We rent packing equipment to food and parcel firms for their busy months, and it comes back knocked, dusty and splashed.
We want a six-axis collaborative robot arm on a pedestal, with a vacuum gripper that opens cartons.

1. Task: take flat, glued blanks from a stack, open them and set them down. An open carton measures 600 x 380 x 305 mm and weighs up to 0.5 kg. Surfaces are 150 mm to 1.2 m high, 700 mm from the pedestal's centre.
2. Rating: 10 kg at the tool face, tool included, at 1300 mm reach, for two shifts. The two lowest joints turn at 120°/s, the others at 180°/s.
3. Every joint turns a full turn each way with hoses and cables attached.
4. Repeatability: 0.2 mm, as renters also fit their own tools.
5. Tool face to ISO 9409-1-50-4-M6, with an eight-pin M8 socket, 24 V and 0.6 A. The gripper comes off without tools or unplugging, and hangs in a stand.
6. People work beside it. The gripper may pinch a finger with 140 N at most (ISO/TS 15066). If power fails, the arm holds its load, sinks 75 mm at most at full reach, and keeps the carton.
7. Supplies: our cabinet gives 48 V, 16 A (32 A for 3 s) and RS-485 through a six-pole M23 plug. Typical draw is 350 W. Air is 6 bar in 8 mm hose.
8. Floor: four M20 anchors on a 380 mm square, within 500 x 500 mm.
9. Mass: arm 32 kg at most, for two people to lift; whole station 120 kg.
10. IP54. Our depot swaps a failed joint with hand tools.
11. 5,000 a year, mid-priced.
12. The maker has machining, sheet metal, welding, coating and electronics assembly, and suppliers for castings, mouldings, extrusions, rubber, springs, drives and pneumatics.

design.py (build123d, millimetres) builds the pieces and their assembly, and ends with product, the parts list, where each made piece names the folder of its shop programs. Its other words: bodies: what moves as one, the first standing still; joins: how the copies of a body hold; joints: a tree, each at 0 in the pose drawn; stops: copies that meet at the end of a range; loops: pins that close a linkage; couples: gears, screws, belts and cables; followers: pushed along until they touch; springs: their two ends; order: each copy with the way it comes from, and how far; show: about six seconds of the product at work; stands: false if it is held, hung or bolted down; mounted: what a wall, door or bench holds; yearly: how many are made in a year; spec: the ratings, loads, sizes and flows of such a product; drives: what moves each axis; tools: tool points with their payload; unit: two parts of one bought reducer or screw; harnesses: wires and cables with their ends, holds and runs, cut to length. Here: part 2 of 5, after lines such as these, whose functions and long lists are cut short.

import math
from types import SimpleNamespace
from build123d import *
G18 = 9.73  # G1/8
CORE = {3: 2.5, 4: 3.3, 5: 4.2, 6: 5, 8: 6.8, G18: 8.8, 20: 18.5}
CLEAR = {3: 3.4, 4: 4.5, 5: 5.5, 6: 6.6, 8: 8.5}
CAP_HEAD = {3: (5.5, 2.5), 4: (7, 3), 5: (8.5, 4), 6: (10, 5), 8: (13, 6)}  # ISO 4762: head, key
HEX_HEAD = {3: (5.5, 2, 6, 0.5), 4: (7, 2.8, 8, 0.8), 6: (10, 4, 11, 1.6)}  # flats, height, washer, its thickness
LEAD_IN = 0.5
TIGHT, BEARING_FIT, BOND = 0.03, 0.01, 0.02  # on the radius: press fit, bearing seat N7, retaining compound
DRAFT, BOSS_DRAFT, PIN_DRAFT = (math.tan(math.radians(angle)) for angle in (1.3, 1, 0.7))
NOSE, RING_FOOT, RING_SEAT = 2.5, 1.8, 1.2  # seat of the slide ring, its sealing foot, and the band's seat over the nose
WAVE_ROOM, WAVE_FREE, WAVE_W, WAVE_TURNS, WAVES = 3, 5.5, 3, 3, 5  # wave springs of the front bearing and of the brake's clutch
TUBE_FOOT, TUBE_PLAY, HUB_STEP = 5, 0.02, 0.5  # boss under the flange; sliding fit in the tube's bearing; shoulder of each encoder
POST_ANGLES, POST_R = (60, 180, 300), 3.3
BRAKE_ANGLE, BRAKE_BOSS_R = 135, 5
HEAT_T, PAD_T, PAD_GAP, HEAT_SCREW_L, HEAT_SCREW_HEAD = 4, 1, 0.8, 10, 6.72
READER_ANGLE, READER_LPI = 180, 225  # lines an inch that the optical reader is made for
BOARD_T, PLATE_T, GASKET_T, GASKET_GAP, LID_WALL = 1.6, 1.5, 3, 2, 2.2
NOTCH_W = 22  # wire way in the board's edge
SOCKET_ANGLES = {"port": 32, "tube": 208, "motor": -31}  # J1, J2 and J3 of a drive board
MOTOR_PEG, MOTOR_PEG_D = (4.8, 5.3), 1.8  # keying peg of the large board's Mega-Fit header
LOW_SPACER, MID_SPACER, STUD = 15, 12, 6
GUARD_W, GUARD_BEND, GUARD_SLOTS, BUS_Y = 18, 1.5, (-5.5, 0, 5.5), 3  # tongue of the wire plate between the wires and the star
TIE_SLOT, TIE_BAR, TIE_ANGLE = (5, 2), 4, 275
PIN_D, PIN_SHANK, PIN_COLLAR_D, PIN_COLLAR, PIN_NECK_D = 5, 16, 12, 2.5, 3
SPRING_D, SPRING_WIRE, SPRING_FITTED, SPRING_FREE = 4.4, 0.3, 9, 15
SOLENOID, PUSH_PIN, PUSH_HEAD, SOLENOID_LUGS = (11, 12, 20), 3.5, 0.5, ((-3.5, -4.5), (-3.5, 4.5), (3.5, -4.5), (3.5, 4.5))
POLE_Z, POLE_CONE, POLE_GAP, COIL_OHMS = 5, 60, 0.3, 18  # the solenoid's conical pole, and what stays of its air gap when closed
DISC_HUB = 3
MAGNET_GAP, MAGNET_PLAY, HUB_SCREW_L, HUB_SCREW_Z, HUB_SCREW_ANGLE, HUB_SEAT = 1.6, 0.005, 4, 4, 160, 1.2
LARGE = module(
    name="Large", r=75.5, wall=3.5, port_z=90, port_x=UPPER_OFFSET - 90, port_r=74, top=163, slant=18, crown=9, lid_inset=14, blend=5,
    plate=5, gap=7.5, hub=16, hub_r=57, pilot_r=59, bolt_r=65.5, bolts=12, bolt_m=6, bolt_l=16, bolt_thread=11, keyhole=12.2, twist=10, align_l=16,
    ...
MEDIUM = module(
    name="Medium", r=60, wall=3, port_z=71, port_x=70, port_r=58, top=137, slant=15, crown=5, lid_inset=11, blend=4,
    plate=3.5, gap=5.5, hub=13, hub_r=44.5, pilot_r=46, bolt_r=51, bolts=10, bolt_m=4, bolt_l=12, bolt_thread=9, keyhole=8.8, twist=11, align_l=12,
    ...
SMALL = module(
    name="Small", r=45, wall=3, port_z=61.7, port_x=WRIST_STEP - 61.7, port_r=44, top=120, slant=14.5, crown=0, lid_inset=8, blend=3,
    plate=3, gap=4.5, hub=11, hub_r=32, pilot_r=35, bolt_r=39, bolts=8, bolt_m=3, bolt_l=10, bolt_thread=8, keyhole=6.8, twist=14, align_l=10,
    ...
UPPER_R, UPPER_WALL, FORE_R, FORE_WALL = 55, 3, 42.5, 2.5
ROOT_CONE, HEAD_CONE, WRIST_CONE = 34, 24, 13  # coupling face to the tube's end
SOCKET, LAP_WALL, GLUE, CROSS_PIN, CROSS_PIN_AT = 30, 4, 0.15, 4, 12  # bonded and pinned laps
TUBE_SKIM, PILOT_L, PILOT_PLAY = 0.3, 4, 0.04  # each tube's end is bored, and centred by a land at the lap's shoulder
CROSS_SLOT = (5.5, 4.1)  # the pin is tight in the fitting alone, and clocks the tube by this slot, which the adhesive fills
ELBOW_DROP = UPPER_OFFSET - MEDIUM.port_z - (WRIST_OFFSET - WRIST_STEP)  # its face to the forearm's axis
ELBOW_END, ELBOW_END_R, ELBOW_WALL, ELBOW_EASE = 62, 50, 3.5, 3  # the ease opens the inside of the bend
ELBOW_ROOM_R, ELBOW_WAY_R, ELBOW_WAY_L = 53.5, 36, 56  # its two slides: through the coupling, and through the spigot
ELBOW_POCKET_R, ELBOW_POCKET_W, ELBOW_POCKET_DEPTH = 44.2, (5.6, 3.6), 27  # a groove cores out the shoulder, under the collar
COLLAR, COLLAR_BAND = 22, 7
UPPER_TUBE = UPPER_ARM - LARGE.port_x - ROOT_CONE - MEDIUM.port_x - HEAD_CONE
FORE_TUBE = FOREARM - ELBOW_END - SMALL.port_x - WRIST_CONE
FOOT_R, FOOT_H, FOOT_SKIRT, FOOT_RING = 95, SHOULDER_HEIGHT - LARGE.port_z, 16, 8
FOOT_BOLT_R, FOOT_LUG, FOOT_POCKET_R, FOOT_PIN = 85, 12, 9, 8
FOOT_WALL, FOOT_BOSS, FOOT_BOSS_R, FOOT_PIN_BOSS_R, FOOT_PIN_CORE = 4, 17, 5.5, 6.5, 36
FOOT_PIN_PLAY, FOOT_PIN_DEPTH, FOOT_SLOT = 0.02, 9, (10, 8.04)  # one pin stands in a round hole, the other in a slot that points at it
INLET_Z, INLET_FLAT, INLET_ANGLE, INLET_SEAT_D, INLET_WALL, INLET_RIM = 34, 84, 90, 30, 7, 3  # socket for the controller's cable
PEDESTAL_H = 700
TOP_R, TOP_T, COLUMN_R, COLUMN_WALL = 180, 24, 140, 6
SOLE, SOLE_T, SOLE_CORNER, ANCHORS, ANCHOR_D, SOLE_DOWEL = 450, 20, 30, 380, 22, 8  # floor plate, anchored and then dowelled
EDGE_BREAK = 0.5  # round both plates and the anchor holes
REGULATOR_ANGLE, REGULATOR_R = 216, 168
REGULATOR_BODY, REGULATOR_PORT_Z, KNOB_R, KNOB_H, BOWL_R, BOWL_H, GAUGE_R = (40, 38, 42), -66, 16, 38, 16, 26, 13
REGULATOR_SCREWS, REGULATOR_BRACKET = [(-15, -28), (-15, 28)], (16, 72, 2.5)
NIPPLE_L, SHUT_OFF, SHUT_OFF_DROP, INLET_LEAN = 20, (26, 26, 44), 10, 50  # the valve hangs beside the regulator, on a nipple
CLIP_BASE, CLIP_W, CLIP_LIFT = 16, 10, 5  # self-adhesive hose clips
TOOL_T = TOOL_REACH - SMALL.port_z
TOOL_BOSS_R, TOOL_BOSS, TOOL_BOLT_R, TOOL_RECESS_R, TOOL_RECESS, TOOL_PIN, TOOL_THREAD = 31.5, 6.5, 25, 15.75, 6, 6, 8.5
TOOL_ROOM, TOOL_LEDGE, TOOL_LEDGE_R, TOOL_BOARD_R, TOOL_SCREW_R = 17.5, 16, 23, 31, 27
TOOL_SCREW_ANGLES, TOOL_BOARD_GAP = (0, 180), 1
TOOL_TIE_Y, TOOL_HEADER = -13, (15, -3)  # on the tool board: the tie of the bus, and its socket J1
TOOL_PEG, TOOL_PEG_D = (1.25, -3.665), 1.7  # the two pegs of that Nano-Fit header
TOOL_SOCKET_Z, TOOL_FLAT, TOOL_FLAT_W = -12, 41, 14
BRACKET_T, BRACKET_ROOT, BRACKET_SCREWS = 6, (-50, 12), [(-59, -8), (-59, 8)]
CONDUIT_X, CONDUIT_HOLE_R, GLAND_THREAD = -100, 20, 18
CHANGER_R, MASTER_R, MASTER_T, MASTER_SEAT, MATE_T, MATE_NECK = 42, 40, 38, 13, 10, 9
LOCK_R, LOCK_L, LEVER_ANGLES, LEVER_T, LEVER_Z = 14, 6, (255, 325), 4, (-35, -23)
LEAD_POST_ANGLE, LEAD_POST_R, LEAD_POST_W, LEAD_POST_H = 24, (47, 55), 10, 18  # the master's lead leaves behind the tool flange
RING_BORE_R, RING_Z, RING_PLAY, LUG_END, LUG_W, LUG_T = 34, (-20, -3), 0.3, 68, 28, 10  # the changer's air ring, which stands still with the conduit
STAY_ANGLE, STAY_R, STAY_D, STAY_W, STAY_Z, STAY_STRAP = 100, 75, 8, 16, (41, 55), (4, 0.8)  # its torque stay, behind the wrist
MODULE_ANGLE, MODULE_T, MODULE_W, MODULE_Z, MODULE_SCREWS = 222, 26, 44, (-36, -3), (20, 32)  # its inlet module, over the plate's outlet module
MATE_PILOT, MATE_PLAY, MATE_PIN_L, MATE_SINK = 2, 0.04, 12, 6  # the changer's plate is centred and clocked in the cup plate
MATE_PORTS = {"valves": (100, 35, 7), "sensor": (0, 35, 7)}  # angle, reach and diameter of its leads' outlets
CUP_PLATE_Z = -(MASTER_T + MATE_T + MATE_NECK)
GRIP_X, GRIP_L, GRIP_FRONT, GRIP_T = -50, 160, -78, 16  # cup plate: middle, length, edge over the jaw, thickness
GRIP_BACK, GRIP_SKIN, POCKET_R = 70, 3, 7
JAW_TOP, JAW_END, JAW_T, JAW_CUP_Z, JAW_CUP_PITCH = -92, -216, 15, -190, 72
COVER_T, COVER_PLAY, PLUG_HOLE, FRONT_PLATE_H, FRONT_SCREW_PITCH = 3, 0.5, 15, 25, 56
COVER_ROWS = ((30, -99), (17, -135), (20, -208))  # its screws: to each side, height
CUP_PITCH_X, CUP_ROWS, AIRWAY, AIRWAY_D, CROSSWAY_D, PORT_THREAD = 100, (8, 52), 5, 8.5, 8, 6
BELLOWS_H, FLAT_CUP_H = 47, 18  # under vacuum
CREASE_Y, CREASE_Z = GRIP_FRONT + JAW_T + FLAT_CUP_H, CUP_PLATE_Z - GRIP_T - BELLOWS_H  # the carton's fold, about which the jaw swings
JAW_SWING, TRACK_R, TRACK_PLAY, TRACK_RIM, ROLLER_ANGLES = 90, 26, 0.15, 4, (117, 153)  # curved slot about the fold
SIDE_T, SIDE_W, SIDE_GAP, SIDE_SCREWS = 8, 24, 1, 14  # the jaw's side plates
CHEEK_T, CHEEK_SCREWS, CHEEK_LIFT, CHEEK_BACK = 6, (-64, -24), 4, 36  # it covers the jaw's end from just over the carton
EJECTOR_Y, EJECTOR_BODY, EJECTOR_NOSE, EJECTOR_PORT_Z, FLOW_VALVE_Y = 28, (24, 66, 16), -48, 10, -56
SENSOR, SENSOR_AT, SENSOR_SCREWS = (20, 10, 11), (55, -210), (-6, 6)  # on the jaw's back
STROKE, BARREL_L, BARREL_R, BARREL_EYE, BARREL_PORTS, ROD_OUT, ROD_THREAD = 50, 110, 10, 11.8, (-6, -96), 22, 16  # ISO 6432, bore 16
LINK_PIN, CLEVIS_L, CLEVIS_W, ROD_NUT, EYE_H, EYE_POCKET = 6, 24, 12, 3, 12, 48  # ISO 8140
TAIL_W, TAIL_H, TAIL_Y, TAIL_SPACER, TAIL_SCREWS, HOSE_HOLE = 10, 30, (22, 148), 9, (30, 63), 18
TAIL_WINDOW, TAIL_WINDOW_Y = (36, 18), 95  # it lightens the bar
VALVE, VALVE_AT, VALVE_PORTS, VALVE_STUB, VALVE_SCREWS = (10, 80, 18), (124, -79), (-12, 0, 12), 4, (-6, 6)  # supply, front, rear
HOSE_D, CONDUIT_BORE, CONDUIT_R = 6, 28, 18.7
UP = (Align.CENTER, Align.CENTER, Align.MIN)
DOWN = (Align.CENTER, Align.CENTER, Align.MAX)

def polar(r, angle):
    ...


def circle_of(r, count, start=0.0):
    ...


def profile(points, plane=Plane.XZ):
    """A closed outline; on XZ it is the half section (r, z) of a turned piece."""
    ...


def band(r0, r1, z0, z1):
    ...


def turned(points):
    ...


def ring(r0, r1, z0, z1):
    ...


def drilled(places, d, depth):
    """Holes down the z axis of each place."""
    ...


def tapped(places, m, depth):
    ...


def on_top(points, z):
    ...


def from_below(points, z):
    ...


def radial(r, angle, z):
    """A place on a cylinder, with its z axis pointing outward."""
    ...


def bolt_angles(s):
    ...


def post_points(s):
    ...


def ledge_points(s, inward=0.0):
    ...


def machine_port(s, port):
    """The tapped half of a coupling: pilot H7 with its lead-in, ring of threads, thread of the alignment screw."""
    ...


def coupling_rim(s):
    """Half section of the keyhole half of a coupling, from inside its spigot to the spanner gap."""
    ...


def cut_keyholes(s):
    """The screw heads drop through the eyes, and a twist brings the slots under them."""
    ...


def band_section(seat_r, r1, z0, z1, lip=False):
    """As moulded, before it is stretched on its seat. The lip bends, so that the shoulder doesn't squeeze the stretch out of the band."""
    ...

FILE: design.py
def brake_pin_section():
    r, tall = PIN_D / 2 - 0.02, LARGE.board_top - LARGE.guide_z - PUSH_PIN - PUSH_HEAD
    return [(0, -PIN_SHANK), (r - 0.2, -PIN_SHANK), (r, 0.3 - PIN_SHANK), (r, 0), (PIN_COLLAR_D / 2, 0), (PIN_COLLAR_D / 2, PIN_COLLAR),
            (PIN_NECK_D / 2, PIN_COLLAR), (PIN_NECK_D / 2, tall), (0, tall)]


def make_brake_pin():
    return turned(brake_pin_section())


def make_brake_spring():
    # A compression coil, drawn as its envelope
    return ring(SPRING_D / 2 - SPRING_WIRE, SPRING_D / 2, 0, SPRING_FITTED)


def pole_point(r, gap=0.0):
    return r, POLE_Z + gap + (r - 0.8) / math.tan(math.radians(POLE_CONE / 2))


def make_solenoid():
    deep, wide, tall = SOLENOID
    with BuildPart() as piece:
        Box(deep, wide, tall, align=UP)
        with Locations((0, 0, 1)):
            Box(deep, wide - 2, tall - 2, align=UP, mode=Mode.SUBTRACT)
            Cylinder(4.6, tall - 2, align=UP)  # coil
        revolve(profile([(0, 0), (0.8, 0), pole_point(0.8), pole_point(2.05), (2.05, tall), (0, tall)]), Axis.Z, mode=Mode.SUBTRACT)
        with Locations(*SOLENOID_LUGS):
            Cylinder(0.5, 3, align=DOWN)
    return piece.part


def make_solenoid_plunger():
    tall, tip = SOLENOID[2], -PUSH_PIN - PUSH_HEAD
    return turned([(0, tip), (1.5, tip), (1.5, -PUSH_PIN), (0.75, -PUSH_PIN), pole_point(0.75, POLE_GAP), pole_point(2, POLE_GAP),
                   (2, tall), (3, tall), (3, tall + 1), (0, tall + 1)])


# ---- Encoders, board and plate
def code_disc(s):
    r, bore = s.rear[1] / 2, s.rear[1] / 2 - HUB_STEP + BOND
    return turned([(bore, 0), (r + 3, 0), (r + 3, DISC_HUB - 0.7), (r + 9, DISC_HUB - 0.7), (r + 9, DISC_HUB), (bore, DISC_HUB)])


def hub_screw_of(s):
    return radial(s.magnet_r - (HUB_SEAT - 0.5) / 2 + HUB_SCREW_L, HUB_SCREW_ANGLE, HUB_SCREW_Z)


def magnet_ring(s):
    """Centred by its H6 bore; the tube's shoulder sets its gap, and the screw's point in the tube's hole its angle."""
    r = s.magnet_r + MAGNET_PLAY
    with BuildPart() as piece:
        revolve(profile([(r, 0), (r + 8, 0), (r + 8, 2), (r + 3.6, 2), (r + 3.6, 6.5), (r, 6.5)]), Axis.Z)
        drilled([hub_screw_of(s) * Pos(0, 0, 1)], 2, HUB_SCREW_L + 2)
    return piece.part


def optical_at(s):
    return polar(s.rear[1] / 2 + 6.5, READER_ANGLE)


def disc_lines(s):
    """Every size of disc has the reader's pitch where it is read."""
    return round(2 * math.pi * math.hypot(*optical_at(s)) * READER_LPI / IN)


def magnetic_at(s):
    return polar(s.inner[1] / 2 + 5.5, READER_ANGLE)


def make_optical_reader():
    with BuildPart() as piece:
        Box(4, 4, 1.4, align=DOWN)
    return piece.part


def make_magnetic_reader():
    with BuildPart() as piece:
        Box(4, 4, 1, align=UP)
    return piece.part


def peg_points(s):
    x, y = polar(s.socket_r, SOCKET_ANGLES["motor"])
    return [(x + MOTOR_PEG[0], y + MOTOR_PEG[1])] if s is LARGE else []


def drive_board(s):
    with BuildPart() as piece:
        with BuildSketch():
            Circle(s.board_r)
            with Locations((s.notch_x + 20, 0)):
                RectangleRounded(40, NOTCH_W, 3, mode=Mode.SUBTRACT)
            Circle(s.inner[1] / 2 + 1.5, mode=Mode.SUBTRACT)
            with Locations(*post_points(s)):
                Circle(1.6, mode=Mode.SUBTRACT)
            for peg in peg_points(s):
                with Locations(peg):
                    Circle(MOTOR_PEG_D / 2, mode=Mode.SUBTRACT)
            with Locations(Rot(0, 0, BRAKE_ANGLE) * Pos(s.brake_r, 0)):
                Circle(2, mode=Mode.SUBTRACT)
                with Locations(*SOLENOID_LUGS):
                    Circle(0.6, mode=Mode.SUBTRACT)
        extrude(amount=BOARD_T)
    return piece.part


def thermal_pad(s):
    x0, x1, y0, y1 = s.pad
    with BuildPart() as piece:
        with BuildSketch():
            with Locations(((x0 + x1) / 2, (y0 + y1) / 2)):
                RectangleRounded(x1 - x0, y1 - y0, 2)
        extrude(amount=PAD_T)
    return piece.part


def heat_plate_outline(s):
    x0, x1, _, y1 = s.pad
    left = ledge_points(s)[0][0] - 7
    with BuildSketch() as outline:
        Polygon((left, y1), (left, -s.r), (x1, -s.r), (x1, y1), align=None)
        Circle(s.ledge_r + 4.5, mode=Mode.INTERSECT)
        fillet(outline.vertices(), 2)
    return outline.sketch


def heat_plate(s):
    """Lies under the half bridges, and leads their heat into the housing's wall."""
    with BuildPart() as piece:
        extrude(heat_plate_outline(s), HEAT_T)
        with Locations(*on_top(ledge_points(s), HEAT_T)):
            CounterSinkHole(CLEAR[3] / 2, HEAT_SCREW_HEAD / 2, counter_sink_angle=90)
    return piece.part


def wire_plate_outline(s, tongue_end):
    """Seen from the lid, with its tongue lying flat as far as tongue_end."""
    r = s.plate_r
    with BuildSketch() as outline:
        Circle(r)
        with PolarLocations(s.post_r / 2, len(POST_ANGLES), POST_ANGLES[0]):
            SlotCenterToCenter(s.post_r, 9)
        with Locations((tongue_end / 2, 0)):
            Rectangle(tongue_end, GUARD_W)
        fillet([v for v in outline.vertices() if abs(math.hypot(v.X, v.Y) - r) < 0.01], 2)
        Circle(s.grommet / 2, mode=Mode.SUBTRACT)
        with Locations(*post_points(s)):
            Circle(CLEAR[3] / 2, mode=Mode.SUBTRACT)
        with Locations(*(polar(s.tie_r + k * (TIE_BAR + TIE_SLOT[1]) / 2, TIE_ANGLE) for k in (-1, 1))):
            SlotOverall(*TIE_SLOT, rotation=TIE_ANGLE + 90, mode=Mode.SUBTRACT)
    return outline.sketch


def wire_plate(s):
    """Ties the three spacers together and carries the cable ties. Its tongue lines the board's notch, and keeps the wires off the star."""
    x, z = s.guard_x - GUARD_BEND, -GUARD_BEND
    with BuildPart() as piece:
        extrude(wire_plate_outline(s, x), PLATE_T)
        revolve(piece.faces().filter_by(Axis.X).filter_by_position(Axis.X, x - 0.01, x + 0.01), Axis((x, 0, z), (0, 1, 0)), 90)
        with Locations((s.guard_x + PLATE_T / 2, 0, z)):
            Box(PLATE_T, GUARD_W, s.plate_z + z - s.star_z, align=DOWN)
        fillet(piece.edges().filter_by(Axis.X).group_by(Axis.Z)[0], 1)
        with BuildSketch(Plane.YZ.offset(s.guard_x)):
            with Locations(*((y, s.tie_z - s.plate_z) for y in GUARD_SLOTS)):
                SlotOverall(*TIE_SLOT, rotation=90)
        extrude(amount=PLATE_T, mode=Mode.SUBTRACT)
    return piece.part


def grommet(hole):
    r0, r1, r2 = hole / 2 - 2, hole / 2, hole / 2 + 2
    return turned([(r0 + 1, -1.5), (r2, -1.5), (r2, 0), (r1, 0), (r1, PLATE_T), (r2, PLATE_T), (r2, PLATE_T + 1.5), (r0 + 1, PLATE_T + 1.5), (r0, PLATE_T), (r0, 0)])


# ---- Standard parts
def cap_screw(m, length):
    head, key = CAP_HEAD[m]
    with BuildPart() as piece:
        revolve(profile([(0, -length), (m / 2, -length), (m / 2, 0), (head / 2, 0), (head / 2, 0.9 * m), (head / 2 - 0.1 * m, m), (0, m)]), Axis.Z)
        with BuildSketch(Plane.XY.offset(m)):
            RegularPolygon(key / 2, 6, major_radius=False)
        extrude(amount=-0.55 * m, mode=Mode.SUBTRACT)
    return piece.part


def button_screw(length):
    with BuildPart() as piece:
        revolve(profile([(0, -length), (2, -length), (2, 0), (3.8, 0), (3.8, 0.35), (3.45, 0.9), (2.6, 1.7), (1.55, 2.2), (0, 2.2)]), Axis.Z)
        with BuildSketch(Plane.XY.offset(2.2)):
            RegularPolygon(1.25, 6, major_radius=False)
        extrude(amount=-1.5, mode=Mode.SUBTRACT)
    return piece.part


def make_cover_screw():
    return button_screw(10)


def make_parking_screw():
    return button_screw(16)


def coupling_screw(s):
    flats, tall, washer, thick = HEX_HEAD[s.bolt_m]
    with BuildPart() as piece:
        Cylinder(s.bolt_m / 2, s.bolt_l - thick, align=DOWN)
        Cylinder(washer / 2, thick, align=UP)
        with BuildSketch(Plane.XY.offset(thick)):
            RegularPolygon(flats / 2, 6, major_radius=False)
        extrude(amount=tall)
    return piece.part


def make_lid_screw():
    with BuildPart() as piece:
        revolve(profile([(0, -8), (1.5, -8), (1.5, 0), (3.5, 0), (3.5, 0.7), (2.7, 0.7), (2.2, 1.6), (1.4, 2), (0, 2)]), Axis.Z)
        with BuildSketch(Plane.XY.offset(2)):
            RegularPolygon(1, 6, major_radius=False)
        extrude(amount=-1.3, mode=Mode.SUBTRACT)
    return piece.part


def set_screw(m, length, key, point_d):
    with BuildPart() as piece:
        revolve(profile([(0, -length), (point_d / 2, -length), (m / 2, (m - point_d) / 2 - length), (m / 2, 0), (0, 0)]), Axis.Z)
        with BuildSketch():
            RegularPolygon(key / 2, 6, major_radius=False)
        extrude(amount=-1.2, mode=Mode.SUBTRACT)
    return piece.part


def alignment_screw(s):
    return set_screw(3, s.align_l, 1.5, 2.3)


def make_hub_screw():
    return set_screw(2, HUB_SCREW_L, 0.9, 0.5)


def make_heat_plate_screw():
    r = HEAT_SCREW_HEAD / 2
    with BuildPart() as piece:
        revolve(profile([(0, -HEAT_SCREW_L), (1.5, -HEAT_SCREW_L), (1.5, 1.5 - r), (r, 0), (0, 0)]), Axis.Z)
        with BuildSketch():
            RegularPolygon(1, 6, major_radius=False)
        extrude(amount=-1.3, mode=Mode.SUBTRACT)
    return piece.part


def wave_spring(bore_r, strip):
    """At its working height, a tenth into what it presses; its turns are drawn as closed rings"""
    turn = (WAVE_ROOM + 0.1) / WAVE_TURNS
    rise = (turn - strip - 0.02) / 2
    rims = [Edge.make_spline([(*polar(r, a), rise * (1 + math.cos(math.radians(WAVES * a)))) for a in range(0, 360, 9)], periodic=True)
            for r in (bore_r + WAVE_W, bore_r)]
    wave = Solid.extrude(Face.make_surface_from_curves(*rims), (0, 0, strip))
    with BuildPart() as piece:
        for k in range(WAVE_TURNS):
            add(Pos(0, 0, k * turn) * Rot(0, 0, 180 * k) * wave)
            if k:  # where one turn runs into the next
                with Locations(Rot(0, 0, 180 * (k - 1) + 360 / WAVES) * Pos(bore_r + WAVE_W / 2, 0, k * turn)):
                    Box(WAVE_W - 1, 1, strip)
    return piece.part


def preload_washer(s):
    """It presses harder than the wave generator thrusts, so the shaft stays against the rear bearing's shoulder."""
    return wave_spring(s.front[2] / 2 - 0.3 - WAVE_W, s.preload[0])


def spacer(length):
    with BuildPart() as piece:
        with BuildSketch():
            RegularPolygon(2.75, 6, major_radius=False, rotation=30)
        extrude(amount=length)
        Cylinder(1.5, STUD, align=DOWN)
        drilled([Pos(0, 0, length)], 3, STUD + 1)
    return piece.part


def dowel(d, length):
    edge = d / 10
    return turned([(0, 0), (d / 2 - edge, 0), (d / 2, edge), (d / 2, length - edge), (d / 2 - edge, length), (0, length)])


# ---- Tubes, their ends and the elbow
def tube_bore(tube_r, wall):
    return tube_r - wall + TUBE_SKIM


def lap_section(tube_r, wall, shoulder):
    """The spigot of a bonded joint, from its shoulder to its end: centring land, glue gap and lead-in."""
    land, lap, end = tube_bore(tube_r, wall) - PILOT_PLAY, tube_bore(tube_r, wall) - GLUE, shoulder + SOCKET
    return [(land, shoulder), (land, shoulder + PILOT_L), (lap, shoulder + PILOT_L + 1), (lap, end - 1), (lap - 1, end)]


def tube_end_section(s, cone, tube_r, wall):
    bore = tube_bore(tube_r, wall) - LAP_WALL
    neck = min(s.hub_r - 4, bore)
    inside = [(bore, s.mouth + 5), (neck, s.mouth + 5)] if neck < bore else []
    return [(neck, 0), *coupling_rim(s), (s.hub_r, s.mouth), (s.nose_r, s.mouth), (s.nose_r, s.mouth + NOSE), (s.r - 0.5, s.mouth + NOSE),
            (s.r - 0.5, s.mouth + NOSE + 1), (tube_r, cone), *lap_section(tube_r, wall, cone), (bore, cone + SOCKET), *inside]


def tube_end(s, cone, tube_r, wall):
    with BuildPart() as piece:
        revolve(profile(tube_end_section(s, cone, tube_r, wall)), Axis.Z)
        cut_keyholes(s)
        drilled([radial(tube_r, 0, cone + CROSS_PIN_AT)], CROSS_PIN, 10)
    return piece.part


def make_upper_arm_root():
    return tube_end(LARGE, ROOT_CONE, UPPER_R, UPPER_WALL)


def make_upper_arm_head():
    return tube_end(MEDIUM, HEAD_CONE, UPPER_R, UPPER_WALL)


def make_forearm_head():
    return tube_end(SMALL, WRIST_CONE, FORE_R, FORE_WALL)


def tube_pins(r, length):
    return [radial(r, 0, z) for z in (CROSS_PIN_AT, length - CROSS_PIN_AT)]


def tube_mouth(r, wall):
    """The bored end of a tube, from its face inward."""
    bore = tube_bore(r, wall)
    return [(bore + LEAD_IN, 0), (bore, LEAD_IN), (bore, SOCKET + 1), (r - wall, SOCKET + 2)]


def arm_tube(r, wall, length):
    mouth = tube_mouth(r, wall)
    with BuildPart() as piece:
        revolve(profile([(r, 0), *mouth, *((x, length - z) for x, z in reversed(mouth)), (r, length)]), Axis.Z)
        with BuildSketch(*(Plane(p) for p in tube_pins(r, length))):
            SlotOverall(*CROSS_SLOT)
        extrude(amount=-2 * wall, mode=Mode.SUBTRACT)
    return piece.part


def make_upper_arm_tube():
    return arm_tube(UPPER_R, UPPER_WALL, UPPER_TUBE)


def make_forearm_tube():
    return arm_tube(FORE_R, FORE_WALL, FORE_TUBE)


def collar_section():
    bore = FORE_R + GLUE
    return [(bore + LEAD_IN, 0), (ELBOW_END_R - 1.5, 0), (ELBOW_END_R - 1.5, COLLAR_BAND), (ELBOW_END_R - 0.3, COLLAR_BAND),
            (ELBOW_END_R - 0.3, COLLAR_BAND + 2), (FORE_R + 1.2, COLLAR), (bore, COLLAR), (bore, LEAD_IN)]


def make_forearm_collar():
    return turned(collar_section())


def make_collar_band():
    return turned(band_section(ELBOW_END_R - 1.5, ELBOW_END_R + 0.3, 0, COLLAR_BAND))


ELBOW_OUTLET = Location(Plane((ELBOW_END, 0, -ELBOW_DROP), x_dir=(0, 0, -1), z_dir=(1, 0, 0)))
ELBOW_LAP = lap_section(FORE_R, FORE_WALL, 0)


def elbow_bend(start_r, end_r, first=0, last=90):
    """Round sections that fan out from the inside of the bend."""
    sections = []
    for k in range(9):
        angle = first + (last - first) * k / 8
        turn = math.radians(angle)
        place = Pos(ELBOW_END * (1 - math.cos(turn)), 0, -(ELBOW_DROP + ELBOW_EASE * math.cos(turn) ** 2) * math.sin(turn)) * Rot(0, -angle, 0)
        sections.append(place * Wire.make_circle(start_r + (end_r - start_r) * math.sin(turn) ** 2))
    return Solid.make_loft(sections)


def elbow_room(stock=0.4):
    """What the slide through the coupling forms, with a rib for each screw."""
    s, deep = MEDIUM, ELBOW_DROP + ELBOW_END_R
    with BuildPart() as room:
        add(elbow_bend(s.port_r - ELBOW_WALL, ELBOW_END_R - ELBOW_WALL))
        add(Pos(0, 0, -deep) * Solid.make_cone(ELBOW_ROOM_R - deep * DRAFT, ELBOW_ROOM_R + DRAFT, deep + 1), mode=Mode.INTERSECT)
        Cone(ELBOW_ROOM_R, ELBOW_ROOM_R + 2 * DRAFT, 2, align=UP)
        for angle, m in [(180, 3), *((a, s.bolt_m) for a in bolt_angles(s))]:
            with BuildSketch(Plane(Rot(0, 0, angle) * Pos(0, 0, 3))):
                with Locations((s.pilot_r - stock + 12, 0)):
                    SlotOverall(24, m + 2.6)
            extrude(amount=-deep - 4, taper=-0.6, mode=Mode.SUBTRACT)
    return room.part


def elbow_way():
    """What the slide through the spigot forms: the way for the wires, and the groove in the shoulder."""
    (mouth, floor), deep = ELBOW_POCKET_W, ELBOW_DROP + ELBOW_END_R
    with BuildPart() as pocket:
        add(ELBOW_OUTLET * turned([(ELBOW_POCKET_R + w / 2, z) for w, z in ((-mouth, 1), (mouth, 1), (floor, -ELBOW_POCKET_DEPTH), (-floor, -ELBOW_POCKET_DEPTH))]))
        Cone(ELBOW_ROOM_R + 2.5 - deep * DRAFT, ELBOW_ROOM_R + 2.5, deep, align=DOWN, rotation=(0, 0, 180), mode=Mode.SUBTRACT)
    way = Pos(0, 0, SOCKET - ELBOW_WAY_L) * Solid.make_cone(ELBOW_WAY_R - ELBOW_WAY_L * DRAFT, ELBOW_WAY_R + 2 * DRAFT, ELBOW_WAY_L + 2)
    return [ELBOW_OUTLET * way, pocket.solid()]


def make_elbow():
    with BuildPart() as piece:
        add(elbow_bend(MEDIUM.port_r, ELBOW_END_R))
        add(ELBOW_OUTLET * turned([(0, 0), *ELBOW_LAP, (0, SOCKET)]))
        for core in (elbow_room(), *elbow_way()):
            add(core, mode=Mode.SUBTRACT)
        machine_port(MEDIUM, Rot(0, 0, 180))
        drilled([ELBOW_OUTLET * radial(FORE_R, 0, CROSS_PIN_AT)], CROSS_PIN, 10)
    return piece.part


# ---- Foot and pedestal
FOOT_BOLTS = circle_of(FOOT_BOLT_R, 4, 45)
FOOT_PINS = circle_of(FOOT_BOLT_R, 2)
SOLE_DOWELS = circle_of(ANCHORS / 2, 4)
FOOT_TURN = 30  # on the pedestal
INLET = radial(INLET_FLAT, INLET_ANGLE, INLET_Z)
REGULATOR = Rot(0, 0, REGULATOR_ANGLE - FOOT_TURN) * Pos(REGULATOR_R, 0, 0)


def foot_section():
    """The outside, from the mounting face to the coupling."""
    return [(FOOT_R - 1, 0), (FOOT_R, 1), (FOOT_R, FOOT_SKIRT), (LARGE.port_r, FOOT_H - FOOT_RING), (LARGE.port_r, FOOT_H - 0.3), (LARGE.port_r - 0.3, FOOT_H)]


def foot_lobes(angles, at, r, z):
    """Rounded at the radius given, open outward, and widening from z upward."""
    with BuildPart() as lobe:
        with BuildSketch(Plane.XY.offset(z)):
            with Locations((at + 10, 0)):
                SlotCenterToCenter(20, 2 * r)
        extrude(amount=FOOT_H + 2 - z, taper=-0.8)
    return [Rot(0, 0, angle) * lobe.solid() for angle in angles]


def foot_pockets():
    """Over the four M8 bolts."""
    return foot_lobes(range(45, 360, 90), FOOT_BOLT_R, FOOT_POCKET_R, FOOT_LUG)


def foot_room():
    """The inside as cast: walls round the pockets, and bosses for the coupling's screws, the two pins and the socket."""
    r, top = FOOT_R - FOOT_WALL, FOOT_H - FOOT_RING
    with BuildPart() as room:
        revolve(profile([(0, -2), (r, -2), (r - (FOOT_SKIRT + 2) * DRAFT, FOOT_SKIRT), (LARGE.port_r - FOOT_WALL, top), (0, top)]), Axis.Z)
        add(foot_lobes(range(45, 360, 90), FOOT_BOLT_R, FOOT_POCKET_R + FOOT_WALL - 1, -3), mode=Mode.SUBTRACT)
        add(foot_lobes((0, 180), FOOT_BOLT_R, FOOT_PIN_BOSS_R, -3), mode=Mode.SUBTRACT)
        add(foot_lobes(bolt_angles(LARGE), LARGE.bolt_r, FOOT_BOSS_R, FOOT_H - FOOT_BOSS), mode=Mode.SUBTRACT)
        with BuildSketch(Plane(Rot(0, 0, INLET_ANGLE) * Pos(INLET_FLAT - INLET_WALL, 0, -3))):
            RectangleRounded(30, INLET_SEAT_D + 2 * INLET_RIM, FOOT_WALL, align=(Align.MIN, Align.CENTER))
        extrude(amount=FOOT_H, taper=-0.8, mode=Mode.SUBTRACT)
    return room.part


def foot_cores():
    """They hollow the pins' bosses, and the socket's under its seat."""
    with BuildPart() as hollow:
        with BuildSketch(Plane(Rot(0, 0, INLET_ANGLE) * Pos(INLET_FLAT + 1, 0, -2))):
            RectangleRounded(10, INLET_SEAT_D, 3)
        extrude(amount=INLET_Z, taper=2)
        drilled([INLET * Pos(0, 0, 15)], INLET_SEAT_D + 2 * INLET_RIM, 30)
    return [hollow.solid(), *(p * Solid.make_cone(FOOT_PIN / 2 - 0.4, FOOT_PIN / 2 - 2.5, FOOT_PIN_CORE + 2) for p in on_top(FOOT_PINS, -2))]


def make_foot():
    with BuildPart() as piece:
        revolve(profile([(0, 0), *foot_section(), (0, FOOT_H)]), Axis.Z)
        add([foot_room(), *foot_pockets(), *foot_cores()], mode=Mode.SUBTRACT)
        machine_port(LARGE, Pos(0, 0, FOOT_H))
        drilled([Pos(0, 0, FOOT_H)], 2 * LARGE.pilot_r, FOOT_RING + 1)
        drilled(on_top(FOOT_BOLTS, FOOT_LUG), CLEAR[8], FOOT_LUG)
        drilled(from_below(FOOT_PINS[:1], 0), FOOT_PIN + FOOT_PIN_PLAY, FOOT_PIN_DEPTH)
        drilled(from_below(FOOT_PINS[:1], 0), FOOT_PIN - 0.2, FOOT_PIN_DEPTH + 1)
        with BuildSketch():
            with Locations(FOOT_PINS[1]):
                SlotOverall(*FOOT_SLOT)
        extrude(amount=FOOT_PIN_DEPTH, mode=Mode.SUBTRACT)
        drilled([INLET * Pos(0, 0, 15)], INLET_SEAT_D, 15)
        drilled([INLET], 20, INLET_WALL + 2)
    return piece.part


def make_base_socket():
    with BuildPart() as piece:
        revolve(profile([(0, -14), (10, -14), (10, 0), (13.5, 0), (13.5, 4), (11.5, 4), (11.5, 20), (9.5, 20), (9.5, 8), (0, 8)]), Axis.Z)
        with Locations(*on_top(circle_of(5, 6), 8)):
            Cylinder(1, 9, align=UP)
    return piece.part


def make_pedestal_top():
    """It is faced, and drilled for the foot, after it has been welded to the column."""
    with BuildPart() as piece:
        Cylinder(TOP_R, TOP_T, align=UP)
        chamfer(piece.edges().filter_by(GeomType.CIRCLE), EDGE_BREAK)
        drilled(on_top(FOOT_BOLTS, TOP_T), 8, TOP_T)
        drilled(on_top(FOOT_PINS, TOP_T), FOOT_PIN, 12)
        drilled([REGULATOR * p for p in from_below(REGULATOR_SCREWS, 0)], 5, 11)
        drilled([REGULATOR * p for p in from_below(REGULATOR_SCREWS, 0)], CORE[5], TOP_T)
    return piece.part


def make_pedestal_column():
    return ring(COLUMN_R - COLUMN_WALL, COLUMN_R, 0, PEDESTAL_H - TOP_T - SOLE_T)


def sole_blank():
    with BuildPart() as piece:
        with BuildSketch():
            RectangleRounded(SOLE, SOLE, SOLE_CORNER)
            Circle(COLUMN_R - 30, mode=Mode.SUBTRACT)
            with GridLocations(ANCHORS, ANCHORS, 2, 2):
                Circle(ANCHOR_D / 2, mode=Mode.SUBTRACT)
        extrude(amount=SOLE_T)
    return piece.part

def make_pedestal_sole():
    with BuildPart() as piece:
        add(sole_blank())
        chamfer([edge for face in piece.faces().filter_by(Plane.XY) for edge in face.outer_wire().edges()], EDGE_BREAK)
        chamfer([edge for edge in piece.edges().filter_by(GeomType.CIRCLE) if edge.radius < ANCHOR_D], EDGE_BREAK)
        drilled(on_top(SOLE_DOWELS, SOLE_T), SOLE_DOWEL, SOLE_T)
    return piece.part


# ---- Air unit, bought; z = 0 is the underside of the pedestal's top, x points away from the column, and the air flows along y
BODY_TOP, BODY_FOOT = (REGULATOR_PORT_Z + k * REGULATOR_BODY[2] / 2 for k in (1, -1))
REGULATOR_IN, REGULATOR_OUT = (radial(REGULATOR_BODY[1] / 2, angle, REGULATOR_PORT_Z) for angle in (-90, 90))
GAUGE_PORT = radial(REGULATOR_BODY[0] / 2, 0, REGULATOR_PORT_Z)
NECK_M, REGULATOR_NECKS = 20, [Pos(0, 0, BODY_TOP), *from_below([(0, 0)], BODY_FOOT)]  # the knob's bonnet and the bowl screw in
DRAIN = radial(14, -45, BODY_FOOT - BOWL_H - 5)
SHUT_OFF_AT = Pos(0, (REGULATOR_BODY[1] + SHUT_OFF[1]) / 2 + NIPPLE_L, REGULATOR_PORT_Z - SHUT_OFF_DROP)
SHUT_OFF_PORTS = [radial(SHUT_OFF[1] / 2, -90, SHUT_OFF_DROP), *from_below([(0, 0)], -SHUT_OFF[2] / 2)]
# Push-in elbows: thread, its length, diameter of the body and of the bore, height of the knee, reach from there, angle off the stud's axis
INLET_ELBOW, JAW_ELBOW = (G18, PORT_THREAD, 14, AIRWAY, 12, 26, 90), (G18, PORT_THREAD, 13, AIRWAY, 18, 14, 90)
FLOW_ELBOW, CYLINDER_ELBOW = (G18, PORT_THREAD, 13, AIRWAY, 10, 20, 90), (5, 3.5, 8, 2, 38, 12, 90)


def air_stud(length=PORT_THREAD):
    """Half section of a G1/8 stud with its bore, down from z = 0."""
    return [(AIRWAY / 2, -length), (G18 / 2, -length), (G18 / 2, 0)]


def elbow_mouth(sizes):
    *_, knee, reach, angle = sizes
    return Pos(0, 0, knee) * Rot(0, angle, 0) * Pos(0, 0, reach)


def push_in_elbow(sizes):
    m, length, d, bore, knee, reach, _ = sizes
    r, mouth = d / 2 - 0.5, elbow_mouth(sizes)
    with BuildPart() as piece:
        revolve(profile([(0, -length), (m / 2, -length), (m / 2, 0), (d / 2, 0), (d / 2, knee + r + 0.3), (r, knee + r + 0.8), (0, knee + r + 0.8)]), Axis.Z)
        add(mouth * turned([(0, -reach), (r, -reach), (r, -3), (r - 1, -3), (r - 1, -1), (r, -1), (r, 0), (0, 0)]))
        drilled(from_below([(0, 0)], -length), bore, length + knee + bore / 2)
        drilled([mouth], bore - 0.2, reach)
    return piece.part


def make_air_regulator():
    """The body on its angle bracket; valve and filter inside are left out"""
    (deep, wide, tall), (flange, span, sheet) = REGULATOR_BODY, REGULATOR_BRACKET
    with BuildPart() as piece:
        with BuildSketch(Plane.XY.offset(BODY_FOOT)):
            RectangleRounded(deep, wide, 5)
        extrude(amount=tall)
        with Locations((-deep / 2 - sheet, 0, 0)):
            Box(flange, span, sheet, align=(Align.MIN, Align.CENTER, Align.MAX))
            Box(sheet, wide - 10, -BODY_FOOT, align=(Align.MIN, Align.CENTER, Align.MAX))
        drilled([REGULATOR_IN, REGULATOR_OUT, GAUGE_PORT], G18, PORT_THREAD + 2)
        drilled(REGULATOR_NECKS, NECK_M, PORT_THREAD + 2)
        drilled(on_top(REGULATOR_SCREWS, 0), CLEAR[5], sheet)
    return piece.part


def make_regulator_knob():
    with BuildPart() as piece:
        revolve(profile([(0, -PORT_THREAD), (NECK_M / 2, -PORT_THREAD), (NECK_M / 2, 0), (KNOB_R + 1, 0), (KNOB_R + 1, 6), (KNOB_R - 3, 6), (KNOB_R - 3, 12),
                         (KNOB_R, 12), (KNOB_R, KNOB_H - 2), (KNOB_R - 2, KNOB_H), (0, KNOB_H)]), Axis.Z)
        drilled(on_top(circle_of(KNOB_R + 1, 10), KNOB_H), 5, KNOB_H - 16)
        with Locations((KNOB_R + 2, 0, 3)):  # hasp that ties the knob to its bonnet, with the eye for a padlock
            Box(16, 6, 12, align=UP)
        drilled([Pos(KNOB_R + 6, 3, 9) * Rot(-90, 0, 0)], 5, 6)
    return piece.part


def make_regulator_bowl():
    low = BODY_FOOT - BOWL_H
    with BuildPart() as piece:
        revolve(profile([(0, BODY_FOOT), (BOWL_R, BODY_FOOT), (BOWL_R - 1, low + 6), (BOWL_R - 6, low), (5.5, low), (5.5, low - 11), (0, low - 11)]), Axis.Z)
        with Locations(REGULATOR_NECKS[1]):
            Cylinder(NECK_M / 2, PORT_THREAD, align=DOWN)
        with Locations(DRAIN):
            Cylinder(4.5, 14, align=DOWN)
        drilled([DRAIN], 4, 8)
    return piece.part


def make_regulator_gauge():
    return turned([(0, -PORT_THREAD), *air_stud()[1:], (GAUGE_R - 3, 0), (GAUGE_R, 3), (GAUGE_R, 12), (GAUGE_R - 1.5, 12), (GAUGE_R - 1.5, 11), (0, 11)])


def make_air_nipple():
    with BuildPart() as piece:
        revolve(profile([*air_stud(), (6.5, 0), (6.5, NIPPLE_L), *((r, NIPPLE_L - z) for r, z in reversed(air_stud()))]), Axis.Z)
        with BuildSketch(Plane.XY.offset(NIPPLE_L / 2)):
            RegularPolygon(7, 6, major_radius=False)
            Circle(AIRWAY / 2, mode=Mode.SUBTRACT)
        extrude(amount=4, both=True)
    return piece.part


def make_shut_off_valve():
    with BuildPart() as piece:
        Box(*SHUT_OFF)
        fillet(piece.edges().filter_by(Axis.Z), 3)
        with Locations(radial(SHUT_OFF[0] / 2, 0, 4)):  # knob, with the eye for a padlock
            Cylinder(11, 6, align=UP)
            Box(26, 6, 16, align=UP)
        drilled([Pos(SHUT_OFF[0] / 2 + 11, 3, 11) * Rot(-90, 0, 0)], 5, 6)
        drilled(SHUT_OFF_PORTS, G18, PORT_THREAD + 2)
    return piece.part


def make_outlet_fitting():
    return turned([*air_stud(), (7, 0), (7, 15), (5, 15), (5, 17), (6.5, 17), (6.5, 18), (AIRWAY / 2, 18)])


def make_inlet_elbow():
    return push_in_elbow(INLET_ELBOW)


def hose_clip(r, d, turn):
    """Its foam base takes the curve of the tube, whose axis is x. The hose runs along x, or turned from it."""
    lift = CLIP_LIFT + (d - HOSE_D) / 2
    with BuildPart() as piece:
        Box(CLIP_BASE, CLIP_BASE, 3)
        with Locations((0, 0, -r)):
            Cylinder(r, CLIP_BASE, rotation=(0, 90, 0), mode=Mode.SUBTRACT)
        with BuildSketch(Plane(Rot(0, 0, turn) * Pos(0, 0, lift) * Location(Plane.YZ))):
            Circle(d / 2 + 1.5)
            Circle(d / 2, mode=Mode.SUBTRACT)
            Rectangle(d / 2, d, align=(Align.CENTER, Align.MIN), mode=Mode.SUBTRACT)
        extrude(amount=CLIP_W / 2, both=True)
    return piece.part


def make_level_hose_clip():
    return hose_clip(COLUMN_R, HOSE_D, 90)


def make_upright_hose_clip():
    return hose_clip(COLUMN_R, HOSE_D, 0)


def make_mains_hose_clip():
    return hose_clip(COLUMN_R, 8, 0)


def make_base_hose_clip():
    return hose_clip(LARGE.r, HOSE_D, 0)


# ---- Tool flange
TOOL_BOLTS = circle_of(TOOL_BOLT_R, 4, 45)
TOOL_PIN_AT = [(0, TOOL_BOLT_R)]
TOOL_SCREWS = [polar(TOOL_SCREW_R, a) for a in TOOL_SCREW_ANGLES]
TOOL_PEGS = [(TOOL_HEADER[0] + k * TOOL_PEG[0], TOOL_HEADER[1] + TOOL_PEG[1]) for k in (-1, 1)]
TOOL_SOCKET = radial(TOOL_FLAT, 90, TOOL_SOCKET_Z)
TOOL_PLUG = TOOL_SOCKET * Rot(0, 0, -90)  # its cable leaves round the flange


def tool_section():
    s, step = SMALL, TOOL_BOSS - TOOL_T
    return [(0, TOOL_RECESS - TOOL_T), (TOOL_RECESS_R, TOOL_RECESS - TOOL_T), (TOOL_RECESS_R, LEAD_IN - TOOL_T), (TOOL_RECESS_R + LEAD_IN, -TOOL_T),
            (TOOL_BOSS_R - LEAD_IN, -TOOL_T), (TOOL_BOSS_R, LEAD_IN - TOOL_T), (TOOL_BOSS_R, step), (s.port_r - 3, step), (s.port_r, step + 2), (s.port_r, 0),
            (s.pilot_r, 0), (s.pilot_r, -TOOL_LEDGE), (TOOL_LEDGE_R, -TOOL_LEDGE), (TOOL_LEDGE_R, -TOOL_ROOM), (0, -TOOL_ROOM)]


def make_tool_flange():
    with BuildPart() as piece:
        revolve(profile(tool_section()), Axis.Z)
        machine_port(SMALL, Pos())
        tapped(from_below(TOOL_BOLTS, -TOOL_T), 6, TOOL_THREAD)
        drilled(from_below(TOOL_PIN_AT, -TOOL_T), TOOL_PIN, 6)
        drilled(from_below(TOOL_PIN_AT, -TOOL_T), TOOL_PIN - 0.2, 7)
        with Locations(*from_below(TOOL_BOLTS + TOOL_PIN_AT, -TOOL_T)):
            Cone(0, TOOL_PIN / 2 + LEAD_IN, TOOL_PIN / 2 + LEAD_IN, align=DOWN, mode=Mode.SUBTRACT)
        tapped(on_top(TOOL_SCREWS, -TOOL_LEDGE), 3, 6.5)
        with Locations(TOOL_SOCKET):
            Box(TOOL_FLAT_W, 50, 10, align=UP, mode=Mode.SUBTRACT)
        drilled([TOOL_SOCKET], 8, 8)
        drilled([TOOL_SOCKET], 7.5, 9)
    return piece.part


def make_tool_board():
    with BuildPart() as piece:
        with BuildSketch():
            Circle(TOOL_BOARD_R)
            with Locations((0, TOOL_BOARD_R)):  # room behind the socket
                RectangleRounded(16, 20, 3, mode=Mode.SUBTRACT)
            with Locations(*TOOL_SCREWS):
                Circle(1.6, mode=Mode.SUBTRACT)
            with Locations(*TOOL_PEGS):
                Circle(TOOL_PEG_D / 2, mode=Mode.SUBTRACT)
            with Locations(*((k * (TIE_BAR + TIE_SLOT[1]) / 2, TOOL_TIE_Y) for k in (-1, 1))):
                SlotOverall(*TIE_SLOT, rotation=90, mode=Mode.SUBTRACT)
        extrude(amount=BOARD_T)
    return piece.part


def make_tool_board_spacer():
    return ring(1.6, 3.5, 0, TOOL_BOARD_GAP)


def make_tool_socket():
    with BuildPart() as piece:
        revolve(profile([(0, -6), (4, -6), (4, 0), (5, 0), (5, 2), (4, 2), (4, 8), (0, 8)]), Axis.Z)
        drilled(on_top([(0, 0), *circle_of(2, 7)], 8), 0.8, 4)
    return piece.part


def make_tool_plug():
    """Angled M8 plug; its cable leaves along +x."""
    with BuildPart() as piece:
        revolve(profile([(4, 2.5), (5.2, 2.5), (5.2, 11), (4.5, 11), (4.5, 22), (0, 22), (0, 8), (4, 8)]), Axis.Z)
        with Locations(radial(0, 0, 17)):
            Cone(4.2, 3.2, 20, align=UP)
    return piece.part


# ---- Gripper: four cups take one panel of a flat blank, and two on the jaw the next. The jaw then swings about the fold and opens it, as drawn.
CUP_POINTS = [(GRIP_X + i * CUP_PITCH_X / 2, y) for y in CUP_ROWS for i in (-1, 1)]
MATE_PIN_AT = [(TOOL_BOLT_R, 0)]  # in the cup plate, clear of the airways
AIR_Z = CUP_PLATE_Z - GRIP_T / 2
GRIP_END = GRIP_X + GRIP_L / 2
EJECTOR_AT, FLOW_VALVE_AT = (CUP_POINTS[0][0], EJECTOR_Y), (CUP_POINTS[1][0], FLOW_VALVE_Y)
EJECTOR_IN, EJECTOR_ON = radial(6 - EJECTOR_NOSE, -90, EJECTOR_PORT_Z), radial(EJECTOR_NOSE + EJECTOR_BODY[1] + 6, 90, EJECTOR_PORT_Z)
MATE_OUTLETS = {name: radial(reach, angle, CUP_PLATE_Z + d / 2 + 1) for name, (angle, reach, d) in MATE_PORTS.items()}
MODULE_INLET = Rot(0, 0, MODULE_ANGLE) * Pos(CHANGER_R + MODULE_T - 10, 0, 0) * radial(MODULE_W / 2 + 6, -90, MODULE_Z[0] + 8)
MODULE_OUTLET = radial(CHANGER_R + MODULE_T + 4, MODULE_ANGLE, CUP_PLATE_Z + 9)
MASTER_LEAD = Rot(0, 0, LEAD_POST_ANGLE) * Pos(sum(LEAD_POST_R) / 2, 0, 0) * radial(LEAD_POST_W / 2, 90, LEAD_POST_H - 4)
PLATE_SCREWS = {k: [Pos(GRIP_X + k * GRIP_L / 2, y, AIR_Z) * Rot(0, 90 * k, 0) for y in CHEEK_SCREWS] for k in (1, -1)}
AIRWAYS = [(Pos(GRIP_X + k * GRIP_L / 2, CUP_ROWS[1], AIR_Z) * Rot(0, 90 * k, 90), GRIP_L / 2 + 1) for k in (1, -1)]  # mouth, length
CROSSWAYS = [(Pos(x, GRIP_BACK, AIR_Z) * Rot(-90, 0, 0), GRIP_BACK) for x, _ in CUP_POINTS[:2]]
FRONTWAY = Pos(FLOW_VALVE_AT[0], GRIP_FRONT, AIR_Z) * Rot(90, 0, 0), 2 - GRIP_FRONT
FACE = Pos(GRIP_X, GRIP_FRONT, 0) * Location(Plane.XZ)  # the front plate and the jaw's cover lie on it; its y is the gripper's z
JAW = FACE * Pos(0, 0, -JAW_T)
FRONT_POINTS = [(k * FRONT_SCREW_PITCH / 2, AIR_Z) for k in (-1, 1)]
COVER_POINTS = [(k * x, y) for x, y in COVER_ROWS for k in (-1, 1)]
JAW_L = GRIP_L - 2 * (SIDE_GAP + SIDE_T)
JAW_CUPS = [(k * JAW_CUP_PITCH / 2, JAW_CUP_Z) for k in (-1, 1)]
JAW_SCREWS = {k: [Pos(k * JAW_L / 2, JAW_CUP_Z + i * SIDE_SCREWS, JAW_T / 2) * Rot(0, 90 * k, 0) for i in (-1, 1)] for k in (1, -1)}
JAW_AIRWAYS = [(Pos(k * JAW_L / 2, JAW_CUP_Z, JAW_T / 2) * Rot(0, 90 * k, 90), JAW_L / 2 + 1) for k in (1, -1)]
SENSOR_POINTS = [(SENSOR_AT[0] + x, SENSOR_AT[1]) for x in SENSOR_SCREWS]
FOLD = Pos(GRIP_X, CREASE_Y, CREASE_Z) * Location(Plane.YZ)  # z along the fold, x along the upper panel, y toward the cup plate
FOLD_FRONT = GRIP_FRONT - COVER_T - CREASE_Y
ROLLER_POINTS = [polar(TRACK_R, a) for a in ROLLER_ANGLES]
JAW_PORT = (-FLAT_CUP_H - JAW_T / 2, JAW_CUP_Z - CREASE_Z)
SIDE_HOLES = [(JAW_PORT[0], JAW_PORT[1] + i * SIDE_SCREWS) for i in (-1, 1)]
CHEEK_HOLES = [(y - CREASE_Y, AIR_Z - CREASE_Z) for y in CHEEK_SCREWS]
EYE = Pos(GRIP_X, CREASE_Y - STROKE / 2, CREASE_Z + STROKE / 2)  # the stroke gives a quarter turn
EYE_SEAT = JAW.inverse() * EYE * Pos(0, 0, -EYE_H)
CYLINDER_L = BARREL_L + STROKE + ROD_OUT + ROD_NUT + CLEVIS_L  # pin to pin, run out
CLEVIS = EYE * Rot(90, 0, 0)  # z along the rod, y toward the cup plate
PIVOT = CLEVIS * Pos(0, 0, -CYLINDER_L)
BARREL = PIVOT * Pos(0, 0, BARREL_L)
PORTS = [Pos(0, BARREL_R - 0.5, z) * Rot(-90, 0, 0) for z in BARREL_PORTS]
HOSE_WAY = [(GRIP_X, round((BARREL * PORTS[0]).position.Y))]
TAIL_PITCH = CLEVIS_W + 2 * TAIL_SPACER + TAIL_W
TAIL_X = GRIP_X - TAIL_PITCH / 2
TAIL_POINTS = [(x, y) for x in (TAIL_X, TAIL_X + TAIL_PITCH) for y in TAIL_SCREWS]
PIVOT_L = TAIL_PITCH + TAIL_W
TAIL_PIVOT = PIVOT * Rot(0, -90, 0) * Pos(0, 0, PIVOT_L / 2)  # on the outer face of the bar that carries the valve
TAIL_WINDOW_AT = Location(Plane((TAIL_X - TAIL_W / 2, TAIL_WINDOW_Y, CUP_PLATE_Z - GRIP_T - TAIL_H / 2), x_dir=(0, 1, 0), z_dir=(-1, 0, 0)))
VALVE_SEAT = Pos(TAIL_X - TAIL_W / 2, *VALVE_AT)
VALVE_HOLES = [Pos(0, y, -4) * Rot(0, -90, 0) for y in VALVE_SCREWS]


def bracket_blank():
    (x, y), r = BRACKET_ROOT, CONDUIT_HOLE_R + 10
    with BuildPart() as piece:
        with BuildSketch() as outline:
            with BuildLine():
                nose = CenterArc((CONDUIT_X, 0), r, 70, 220)
                Polyline(nose @ 1, (x, -y), (x, y), nose @ 0)
            make_face()
            fillet(outline.vertices().group_by(Axis.X)[-1], 3)
            with Locations((CONDUIT_X, 0)):
                Circle(CONDUIT_HOLE_R, mode=Mode.SUBTRACT)
        extrude(amount=BRACKET_T)
    return piece.part


def make_conduit_bracket():
    with BuildPart() as piece:
        add(bracket_blank())
        drilled(on_top(BRACKET_SCREWS, BRACKET_T), 4, BRACKET_T)
    return piece.part


def make_changer_master():
    """Its upper face mates with ISO 9409-1-50-4-M6. Lock, airway, seals and spring contacts inside it are left out"""
    r, lip, (low, high) = TOOL_RECESS_R - 0.02, RING_BORE_R + 3, (RING_Z[0] - RING_PLAY, RING_Z[1] + RING_PLAY)
    with BuildPart() as piece:
        revolve(profile([(0, 4), (r - LEAD_IN, 4), (r, 4 - LEAD_IN), (r, 0), (lip, 0), (lip, high), (RING_BORE_R, high), (RING_BORE_R, low), (MASTER_R, low),
                         (MASTER_R, -MASTER_T), (LOCK_R, -MASTER_T), (LOCK_R, 1 - MASTER_T - LOCK_L), (LOCK_R - 1, -MASTER_T - LOCK_L), (0, -MASTER_T - LOCK_L)]), Axis.Z)
        with BuildSketch(Plane.XZ.rotated((0, 0, LEAD_POST_ANGLE))):  # the post of its lead passes over the air ring
            (near, far), root, under = LEAD_POST_R, TOOL_BOSS_R + 0.5, TOOL_BOSS - 0.3
            Polygon((root, -1), (lip - 1, -1), (lip + 1, 1), (far, 1), (far, LEAD_POST_H), (near, LEAD_POST_H), (near, under), (root, under), align=None)
        extrude(amount=LEAD_POST_W / 2, both=True)
        drilled(from_below(TOOL_BOLTS, -MASTER_T), CLEAR[6], MASTER_T)
        drilled(from_below(TOOL_BOLTS, -MASTER_T), CAP_HEAD[6][0] + 1, MASTER_T - MASTER_SEAT)
        drilled(on_top(TOOL_PIN_AT, 0), TOOL_PIN + 0.03, MATE_PIN_L / 2 + 1)
    return piece.part


def make_changer_lever():
    """Drawn shut, with its thumb tab over the safety catch."""
    (first, last), (low, high), r = LEVER_ANGLES, LEVER_Z, MASTER_R + LEVER_T / 2
    with BuildPart() as piece:
        with BuildSketch(Plane.XY.offset(low)):
            SlotArc(Edge.make_circle(r - 0.5, start_angle=first, end_angle=last), LEVER_T + 1)
            with Locations(polar(r - 1, last)):
                Circle(5.5)
            with Locations(polar(r + 1.5, first)):
                Circle(3)
            Circle(MASTER_R, mode=Mode.SUBTRACT)
        extrude(amount=high - low)
        with Locations(radial(r, first + 16, (low + high) / 2)):
            Cylinder(3, 4, align=UP)
    return piece.part


def make_changer_ring():
    """The master turns in it. One lug carries the conduit's bracket, the other the rod of the torque stay."""
    with BuildPart() as piece:
        with BuildSketch(Plane.XY.offset(-BRACKET_T)):
            RectangleRounded(LUG_END, LUG_W, 4, align=(Align.MAX, Align.CENTER))
            SlotCenterPoint(polar(STAY_R / 2, STAY_ANGLE), polar(STAY_R, STAY_ANGLE), STAY_W)
            Circle(CHANGER_R - 1, mode=Mode.SUBTRACT)
        extrude(amount=-LUG_T)
        revolve(band(RING_BORE_R + 0.05, CHANGER_R, *RING_Z), Axis.Z)
        with Locations((*polar(STAY_R, STAY_ANGLE), -BRACKET_T)):
            Cylinder(STAY_D / 2, STAY_Z[1] + BRACKET_T + 2, align=UP)
        drilled(on_top(BRACKET_SCREWS, -BRACKET_T), CLEAR[4], LUG_T)
    return piece.part


def make_changer_stay():
    with BuildPart() as piece:
        with BuildSketch(Plane.XY.offset(STAY_Z[0])):
            SlotCenterPoint((STAY_R / 2, 0), (STAY_R, 0), STAY_W)
            Circle(SMALL.r, mode=Mode.SUBTRACT)
            with Locations((STAY_R, 0)):
                SlotOverall(STAY_D + 2, STAY_D + 0.1, mode=Mode.SUBTRACT)
        extrude(amount=STAY_Z[1] - STAY_Z[0])
        add(make_stay_strap(), mode=Mode.SUBTRACT)
    return piece.part


def make_stay_strap():
    # Its lock lies in the stay, and it is drawn closed
    return ring(SMALL.r, SMALL.r + STAY_STRAP[1], STAY_Z[0], STAY_Z[0] + STAY_STRAP[0])


def module_block(low, high):
    with BuildPart() as piece:
        with BuildSketch(Plane.XY.offset(low)):
            with Locations(Rot(0, 0, MODULE_ANGLE) * Pos(CHANGER_R + MODULE_T, 0)):
                RectangleRounded(30, MODULE_W, 3, align=(Align.MAX, Align.CENTER))
        extrude(amount=high - low)
    return piece.part


def make_changer_module():
    low, high = MODULE_Z
    with BuildPart() as piece:
        add(module_block(low, high))
        add(make_changer_ring(), mode=Mode.SUBTRACT)
        drilled([Pos(0, 0, RING_Z[0])], 2 * (MASTER_R + 2 * LEVER_T), RING_Z[0] - low)  # the lever passes here
        with BuildSketch(Plane(radial(CHANGER_R + MODULE_T, MODULE_ANGLE, (low + high) / 2))):  # heads of its screws
            with GridLocations(*MODULE_SCREWS, 2, 2):
                Circle(CAP_HEAD[3][0] / 2)
                RegularPolygon(CAP_HEAD[3][1] / 2, 6, major_radius=False, mode=Mode.SUBTRACT)
        extrude(amount=2)
        with Locations(MODULE_INLET):
            Cylinder(5.5, 6, align=DOWN)
        drilled([MODULE_INLET], 4, 12)
    return piece.part


def make_changer_outlet():
    with BuildPart() as piece:
        add(module_block(CUP_PLATE_Z + 0.5, -MASTER_T))
        drilled([Pos(0, 0, -MASTER_T)], 2 * CHANGER_R, MATE_T)
        with Locations(MODULE_OUTLET):
            Cylinder(5.5, 4, align=DOWN)
        drilled([MODULE_OUTLET], 4, 12)
    return piece.part


def make_changer_plate():
    """Its lower face mates with ISO 9409-1-50-4-M6. The signals leave through its neck, and the air through the outlet module."""
    top, neck, r, low = -MASTER_T, -MASTER_T - MATE_T, TOOL_RECESS_R - MATE_PLAY / 2, CUP_PLATE_Z - MATE_PILOT
    with BuildPart() as piece:
        revolve(profile([(0, top - LOCK_L - 0.5), (LOCK_R, top - LOCK_L - 0.5), (LOCK_R, top), (CHANGER_R - 1, top), (CHANGER_R, top - 1), (CHANGER_R, neck),
                         (TOOL_BOSS_R, neck), (TOOL_BOSS_R, CUP_PLATE_Z), (r, CUP_PLATE_Z), (r, low + 0.3), (r - 0.3, low), (0, low)]), Axis.Z)
        for name, (_, reach, d) in MATE_PORTS.items():
            with Locations(MATE_OUTLETS[name]):
                Cylinder(d / 2, reach - TOOL_BOSS_R + 1, align=DOWN)
        drilled(from_below(TOOL_BOLTS, CUP_PLATE_Z), 6, 14)
        drilled(from_below(MATE_PIN_AT, CUP_PLATE_Z), TOOL_PIN + MATE_PLAY, MATE_PIN_L / 2 + 1)
    return piece.part
